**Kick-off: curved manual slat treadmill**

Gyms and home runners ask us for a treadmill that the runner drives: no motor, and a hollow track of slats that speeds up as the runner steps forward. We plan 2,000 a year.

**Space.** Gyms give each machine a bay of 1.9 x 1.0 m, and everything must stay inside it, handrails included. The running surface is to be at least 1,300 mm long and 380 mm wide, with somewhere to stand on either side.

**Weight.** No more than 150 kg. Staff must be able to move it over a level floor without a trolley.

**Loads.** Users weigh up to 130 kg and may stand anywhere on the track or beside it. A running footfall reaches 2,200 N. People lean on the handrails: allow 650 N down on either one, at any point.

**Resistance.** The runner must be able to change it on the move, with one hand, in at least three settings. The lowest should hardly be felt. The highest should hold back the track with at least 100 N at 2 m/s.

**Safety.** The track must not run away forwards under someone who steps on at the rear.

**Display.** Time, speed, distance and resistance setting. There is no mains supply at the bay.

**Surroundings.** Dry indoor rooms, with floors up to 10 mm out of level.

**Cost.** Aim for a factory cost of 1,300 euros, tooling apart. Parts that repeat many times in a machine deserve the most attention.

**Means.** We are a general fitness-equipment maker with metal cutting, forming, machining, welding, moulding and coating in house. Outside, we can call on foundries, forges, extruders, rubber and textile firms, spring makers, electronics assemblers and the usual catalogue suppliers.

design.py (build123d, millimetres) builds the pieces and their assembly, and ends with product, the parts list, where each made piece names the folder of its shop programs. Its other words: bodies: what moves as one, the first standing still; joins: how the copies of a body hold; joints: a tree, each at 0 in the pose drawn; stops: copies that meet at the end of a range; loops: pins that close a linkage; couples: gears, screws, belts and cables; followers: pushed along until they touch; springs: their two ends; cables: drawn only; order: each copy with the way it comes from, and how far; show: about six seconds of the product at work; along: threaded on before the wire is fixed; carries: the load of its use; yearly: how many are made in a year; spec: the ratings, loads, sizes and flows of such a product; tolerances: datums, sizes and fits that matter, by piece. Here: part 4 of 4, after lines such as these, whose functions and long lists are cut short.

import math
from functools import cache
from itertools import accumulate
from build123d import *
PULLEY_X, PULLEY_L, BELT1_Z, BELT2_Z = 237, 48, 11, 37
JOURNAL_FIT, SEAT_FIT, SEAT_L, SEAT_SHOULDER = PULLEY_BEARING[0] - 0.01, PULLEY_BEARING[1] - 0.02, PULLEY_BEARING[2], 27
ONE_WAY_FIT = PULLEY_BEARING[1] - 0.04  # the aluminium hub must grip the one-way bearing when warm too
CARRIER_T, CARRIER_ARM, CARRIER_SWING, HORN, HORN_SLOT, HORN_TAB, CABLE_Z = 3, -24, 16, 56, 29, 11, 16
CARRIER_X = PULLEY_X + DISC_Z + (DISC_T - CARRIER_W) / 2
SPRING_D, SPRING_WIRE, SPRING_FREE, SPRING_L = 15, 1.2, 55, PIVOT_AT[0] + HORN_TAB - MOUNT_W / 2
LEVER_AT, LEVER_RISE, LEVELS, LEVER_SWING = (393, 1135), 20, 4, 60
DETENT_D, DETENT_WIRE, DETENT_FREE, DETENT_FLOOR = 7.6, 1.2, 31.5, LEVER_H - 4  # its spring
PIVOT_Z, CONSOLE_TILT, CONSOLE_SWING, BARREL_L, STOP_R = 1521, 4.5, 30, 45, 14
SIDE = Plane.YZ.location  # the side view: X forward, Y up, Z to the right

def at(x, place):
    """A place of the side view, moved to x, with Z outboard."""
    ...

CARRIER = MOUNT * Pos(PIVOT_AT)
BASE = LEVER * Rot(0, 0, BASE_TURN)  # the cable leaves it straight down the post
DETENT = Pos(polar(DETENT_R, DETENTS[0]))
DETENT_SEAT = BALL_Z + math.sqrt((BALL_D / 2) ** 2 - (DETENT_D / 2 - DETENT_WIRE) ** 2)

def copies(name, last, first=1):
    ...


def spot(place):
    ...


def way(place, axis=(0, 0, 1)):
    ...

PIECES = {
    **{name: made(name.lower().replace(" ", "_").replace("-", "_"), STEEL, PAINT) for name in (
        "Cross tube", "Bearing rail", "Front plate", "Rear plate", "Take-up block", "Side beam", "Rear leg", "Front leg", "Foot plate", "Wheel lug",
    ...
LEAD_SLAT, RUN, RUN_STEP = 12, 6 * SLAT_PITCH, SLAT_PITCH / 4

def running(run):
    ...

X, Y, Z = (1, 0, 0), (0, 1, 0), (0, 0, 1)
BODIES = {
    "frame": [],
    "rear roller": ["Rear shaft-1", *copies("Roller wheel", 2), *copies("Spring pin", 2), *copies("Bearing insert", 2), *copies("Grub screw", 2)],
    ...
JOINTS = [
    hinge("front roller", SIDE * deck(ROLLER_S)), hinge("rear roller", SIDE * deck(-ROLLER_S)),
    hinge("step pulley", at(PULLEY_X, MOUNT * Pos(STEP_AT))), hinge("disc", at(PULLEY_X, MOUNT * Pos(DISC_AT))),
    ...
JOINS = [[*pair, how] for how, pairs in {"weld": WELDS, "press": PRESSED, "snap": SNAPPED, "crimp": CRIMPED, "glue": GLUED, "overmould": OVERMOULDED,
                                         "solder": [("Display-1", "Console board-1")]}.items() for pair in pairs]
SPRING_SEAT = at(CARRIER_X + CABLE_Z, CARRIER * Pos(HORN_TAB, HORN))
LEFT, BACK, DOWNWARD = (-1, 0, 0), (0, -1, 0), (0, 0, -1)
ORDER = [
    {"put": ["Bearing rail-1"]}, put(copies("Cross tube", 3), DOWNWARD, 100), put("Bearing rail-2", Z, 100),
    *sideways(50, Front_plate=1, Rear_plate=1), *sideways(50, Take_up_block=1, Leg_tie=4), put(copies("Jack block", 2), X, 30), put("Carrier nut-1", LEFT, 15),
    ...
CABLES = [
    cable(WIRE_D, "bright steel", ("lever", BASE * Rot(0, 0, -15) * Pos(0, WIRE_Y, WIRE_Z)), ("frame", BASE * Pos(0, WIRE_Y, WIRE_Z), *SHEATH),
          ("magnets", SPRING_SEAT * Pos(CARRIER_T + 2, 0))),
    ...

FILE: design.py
product = {
    "name": "Curved manual slat treadmill",
    "yearly": 2000,
    "pieces": PIECES,
    "bodies": BODIES,
    "joins": JOINS,
    "joints": JOINTS,
    "stops": [{"joint": "lever", "at": end, "between": ["Brake lever-1", "Lever base-1"]} for end in (0, LEVER_SWING)]
    + [{"joint": "console", "at": end, "between": ["Console bracket-1", "Stop pin-1"]} for end in (0, CONSOLE_SWING)],
    "couples": [
        {"follows": "rear roller", "drive": "front roller", "between": ["Roller wheel-2", "Roller wheel-4"], "belt": "Right carrier belt-1"},
        {"follows": "step pulley", "drive": "front roller", "between": ["Step pulley-1", "Drive pulley-1"], "belt": "First ribbed belt-1"},
        {"follows": "disc", "drive": "step pulley", "between": ["Disc pulley-1", "Step pulley-1"], "belt": "Second ribbed belt-1"},
        {"follows": "magnets", "drive": "lever", "ratio": CARRIER_SWING / LEVER_SWING, "cable": True}],
    "loops": [{"between": ["magnets", "slider"], "type": "slot", "at": spot(at(CARRIER_X, CARRIER * Pos(HORN_SLOT, HORN))), "axis": X, "along": way(SIDE * CARRIER, Y)}],
    "followers": [{"joint": "detent", "between": ["Detent ball-1", "Lever base-1"], "toward": -1}],
    "springs": [{"copy": "Return spring-1", "from": ["magnets", spot(SPRING_SEAT)], "to": ["frame", spot(SPRING_SEAT * Pos(-SPRING_L, 0))]},
                {"copy": "Detent spring-1", "from": ["detent", spot(BASE * DETENT * Pos(0, 0, DETENT_SEAT))], "to": ["lever", spot(BASE * DETENT * Pos(0, 0, DETENT_FLOOR))]}],
    "cables": CABLES,
    "order": ORDER,
    "tolerances": {name: {"features": [{"at": [SEAT_FIT / 2, 0, SEAT_L / 2], "size": band}, {"at": [far_fit / 2, 0, PULLEY_L - SEAT_L / 2], "size": band}]}
                   for name, far_fit, band in (("Step pulley", ONE_WAY_FIT, "JS6"), ("Disc pulley", SEAT_FIT, "JS7"))},  # the bearings' seats
    "carries": [{"on": copies("Slat tread", 14, 11), "newtons": 1500}, {"on": copies("Slat tread", 13, 12), "newtons": 2500},  # standing; a running footfall
                {"on": ["Side tread-1"], "newtons": 1500}],
    "spec": {"size": [880, 1700, 1650], "grams": 138000, "volts": 3,  # the width is taken over the handrails
             "work": [{"drive": "lever", "by": "hand", "out": "magnets", "travel": CARRIER_SWING}],
             "loads": [{"on": f"{side} handrail-1", "newtons": 750, "way": DOWNWARD} for side in ("Left", "Right")] + [{"joint": "lever", "newtons": 150}]},
    "show": [{"move": {"lever": LEVER_SWING}, "seconds": 1}, *[running(RUN_STEP * k) for k in range(1, round(RUN / RUN_STEP) + 1)],
             {"move": {"lever": 0, "console": CONSOLE_SWING / 2}, "seconds": 1}],
}
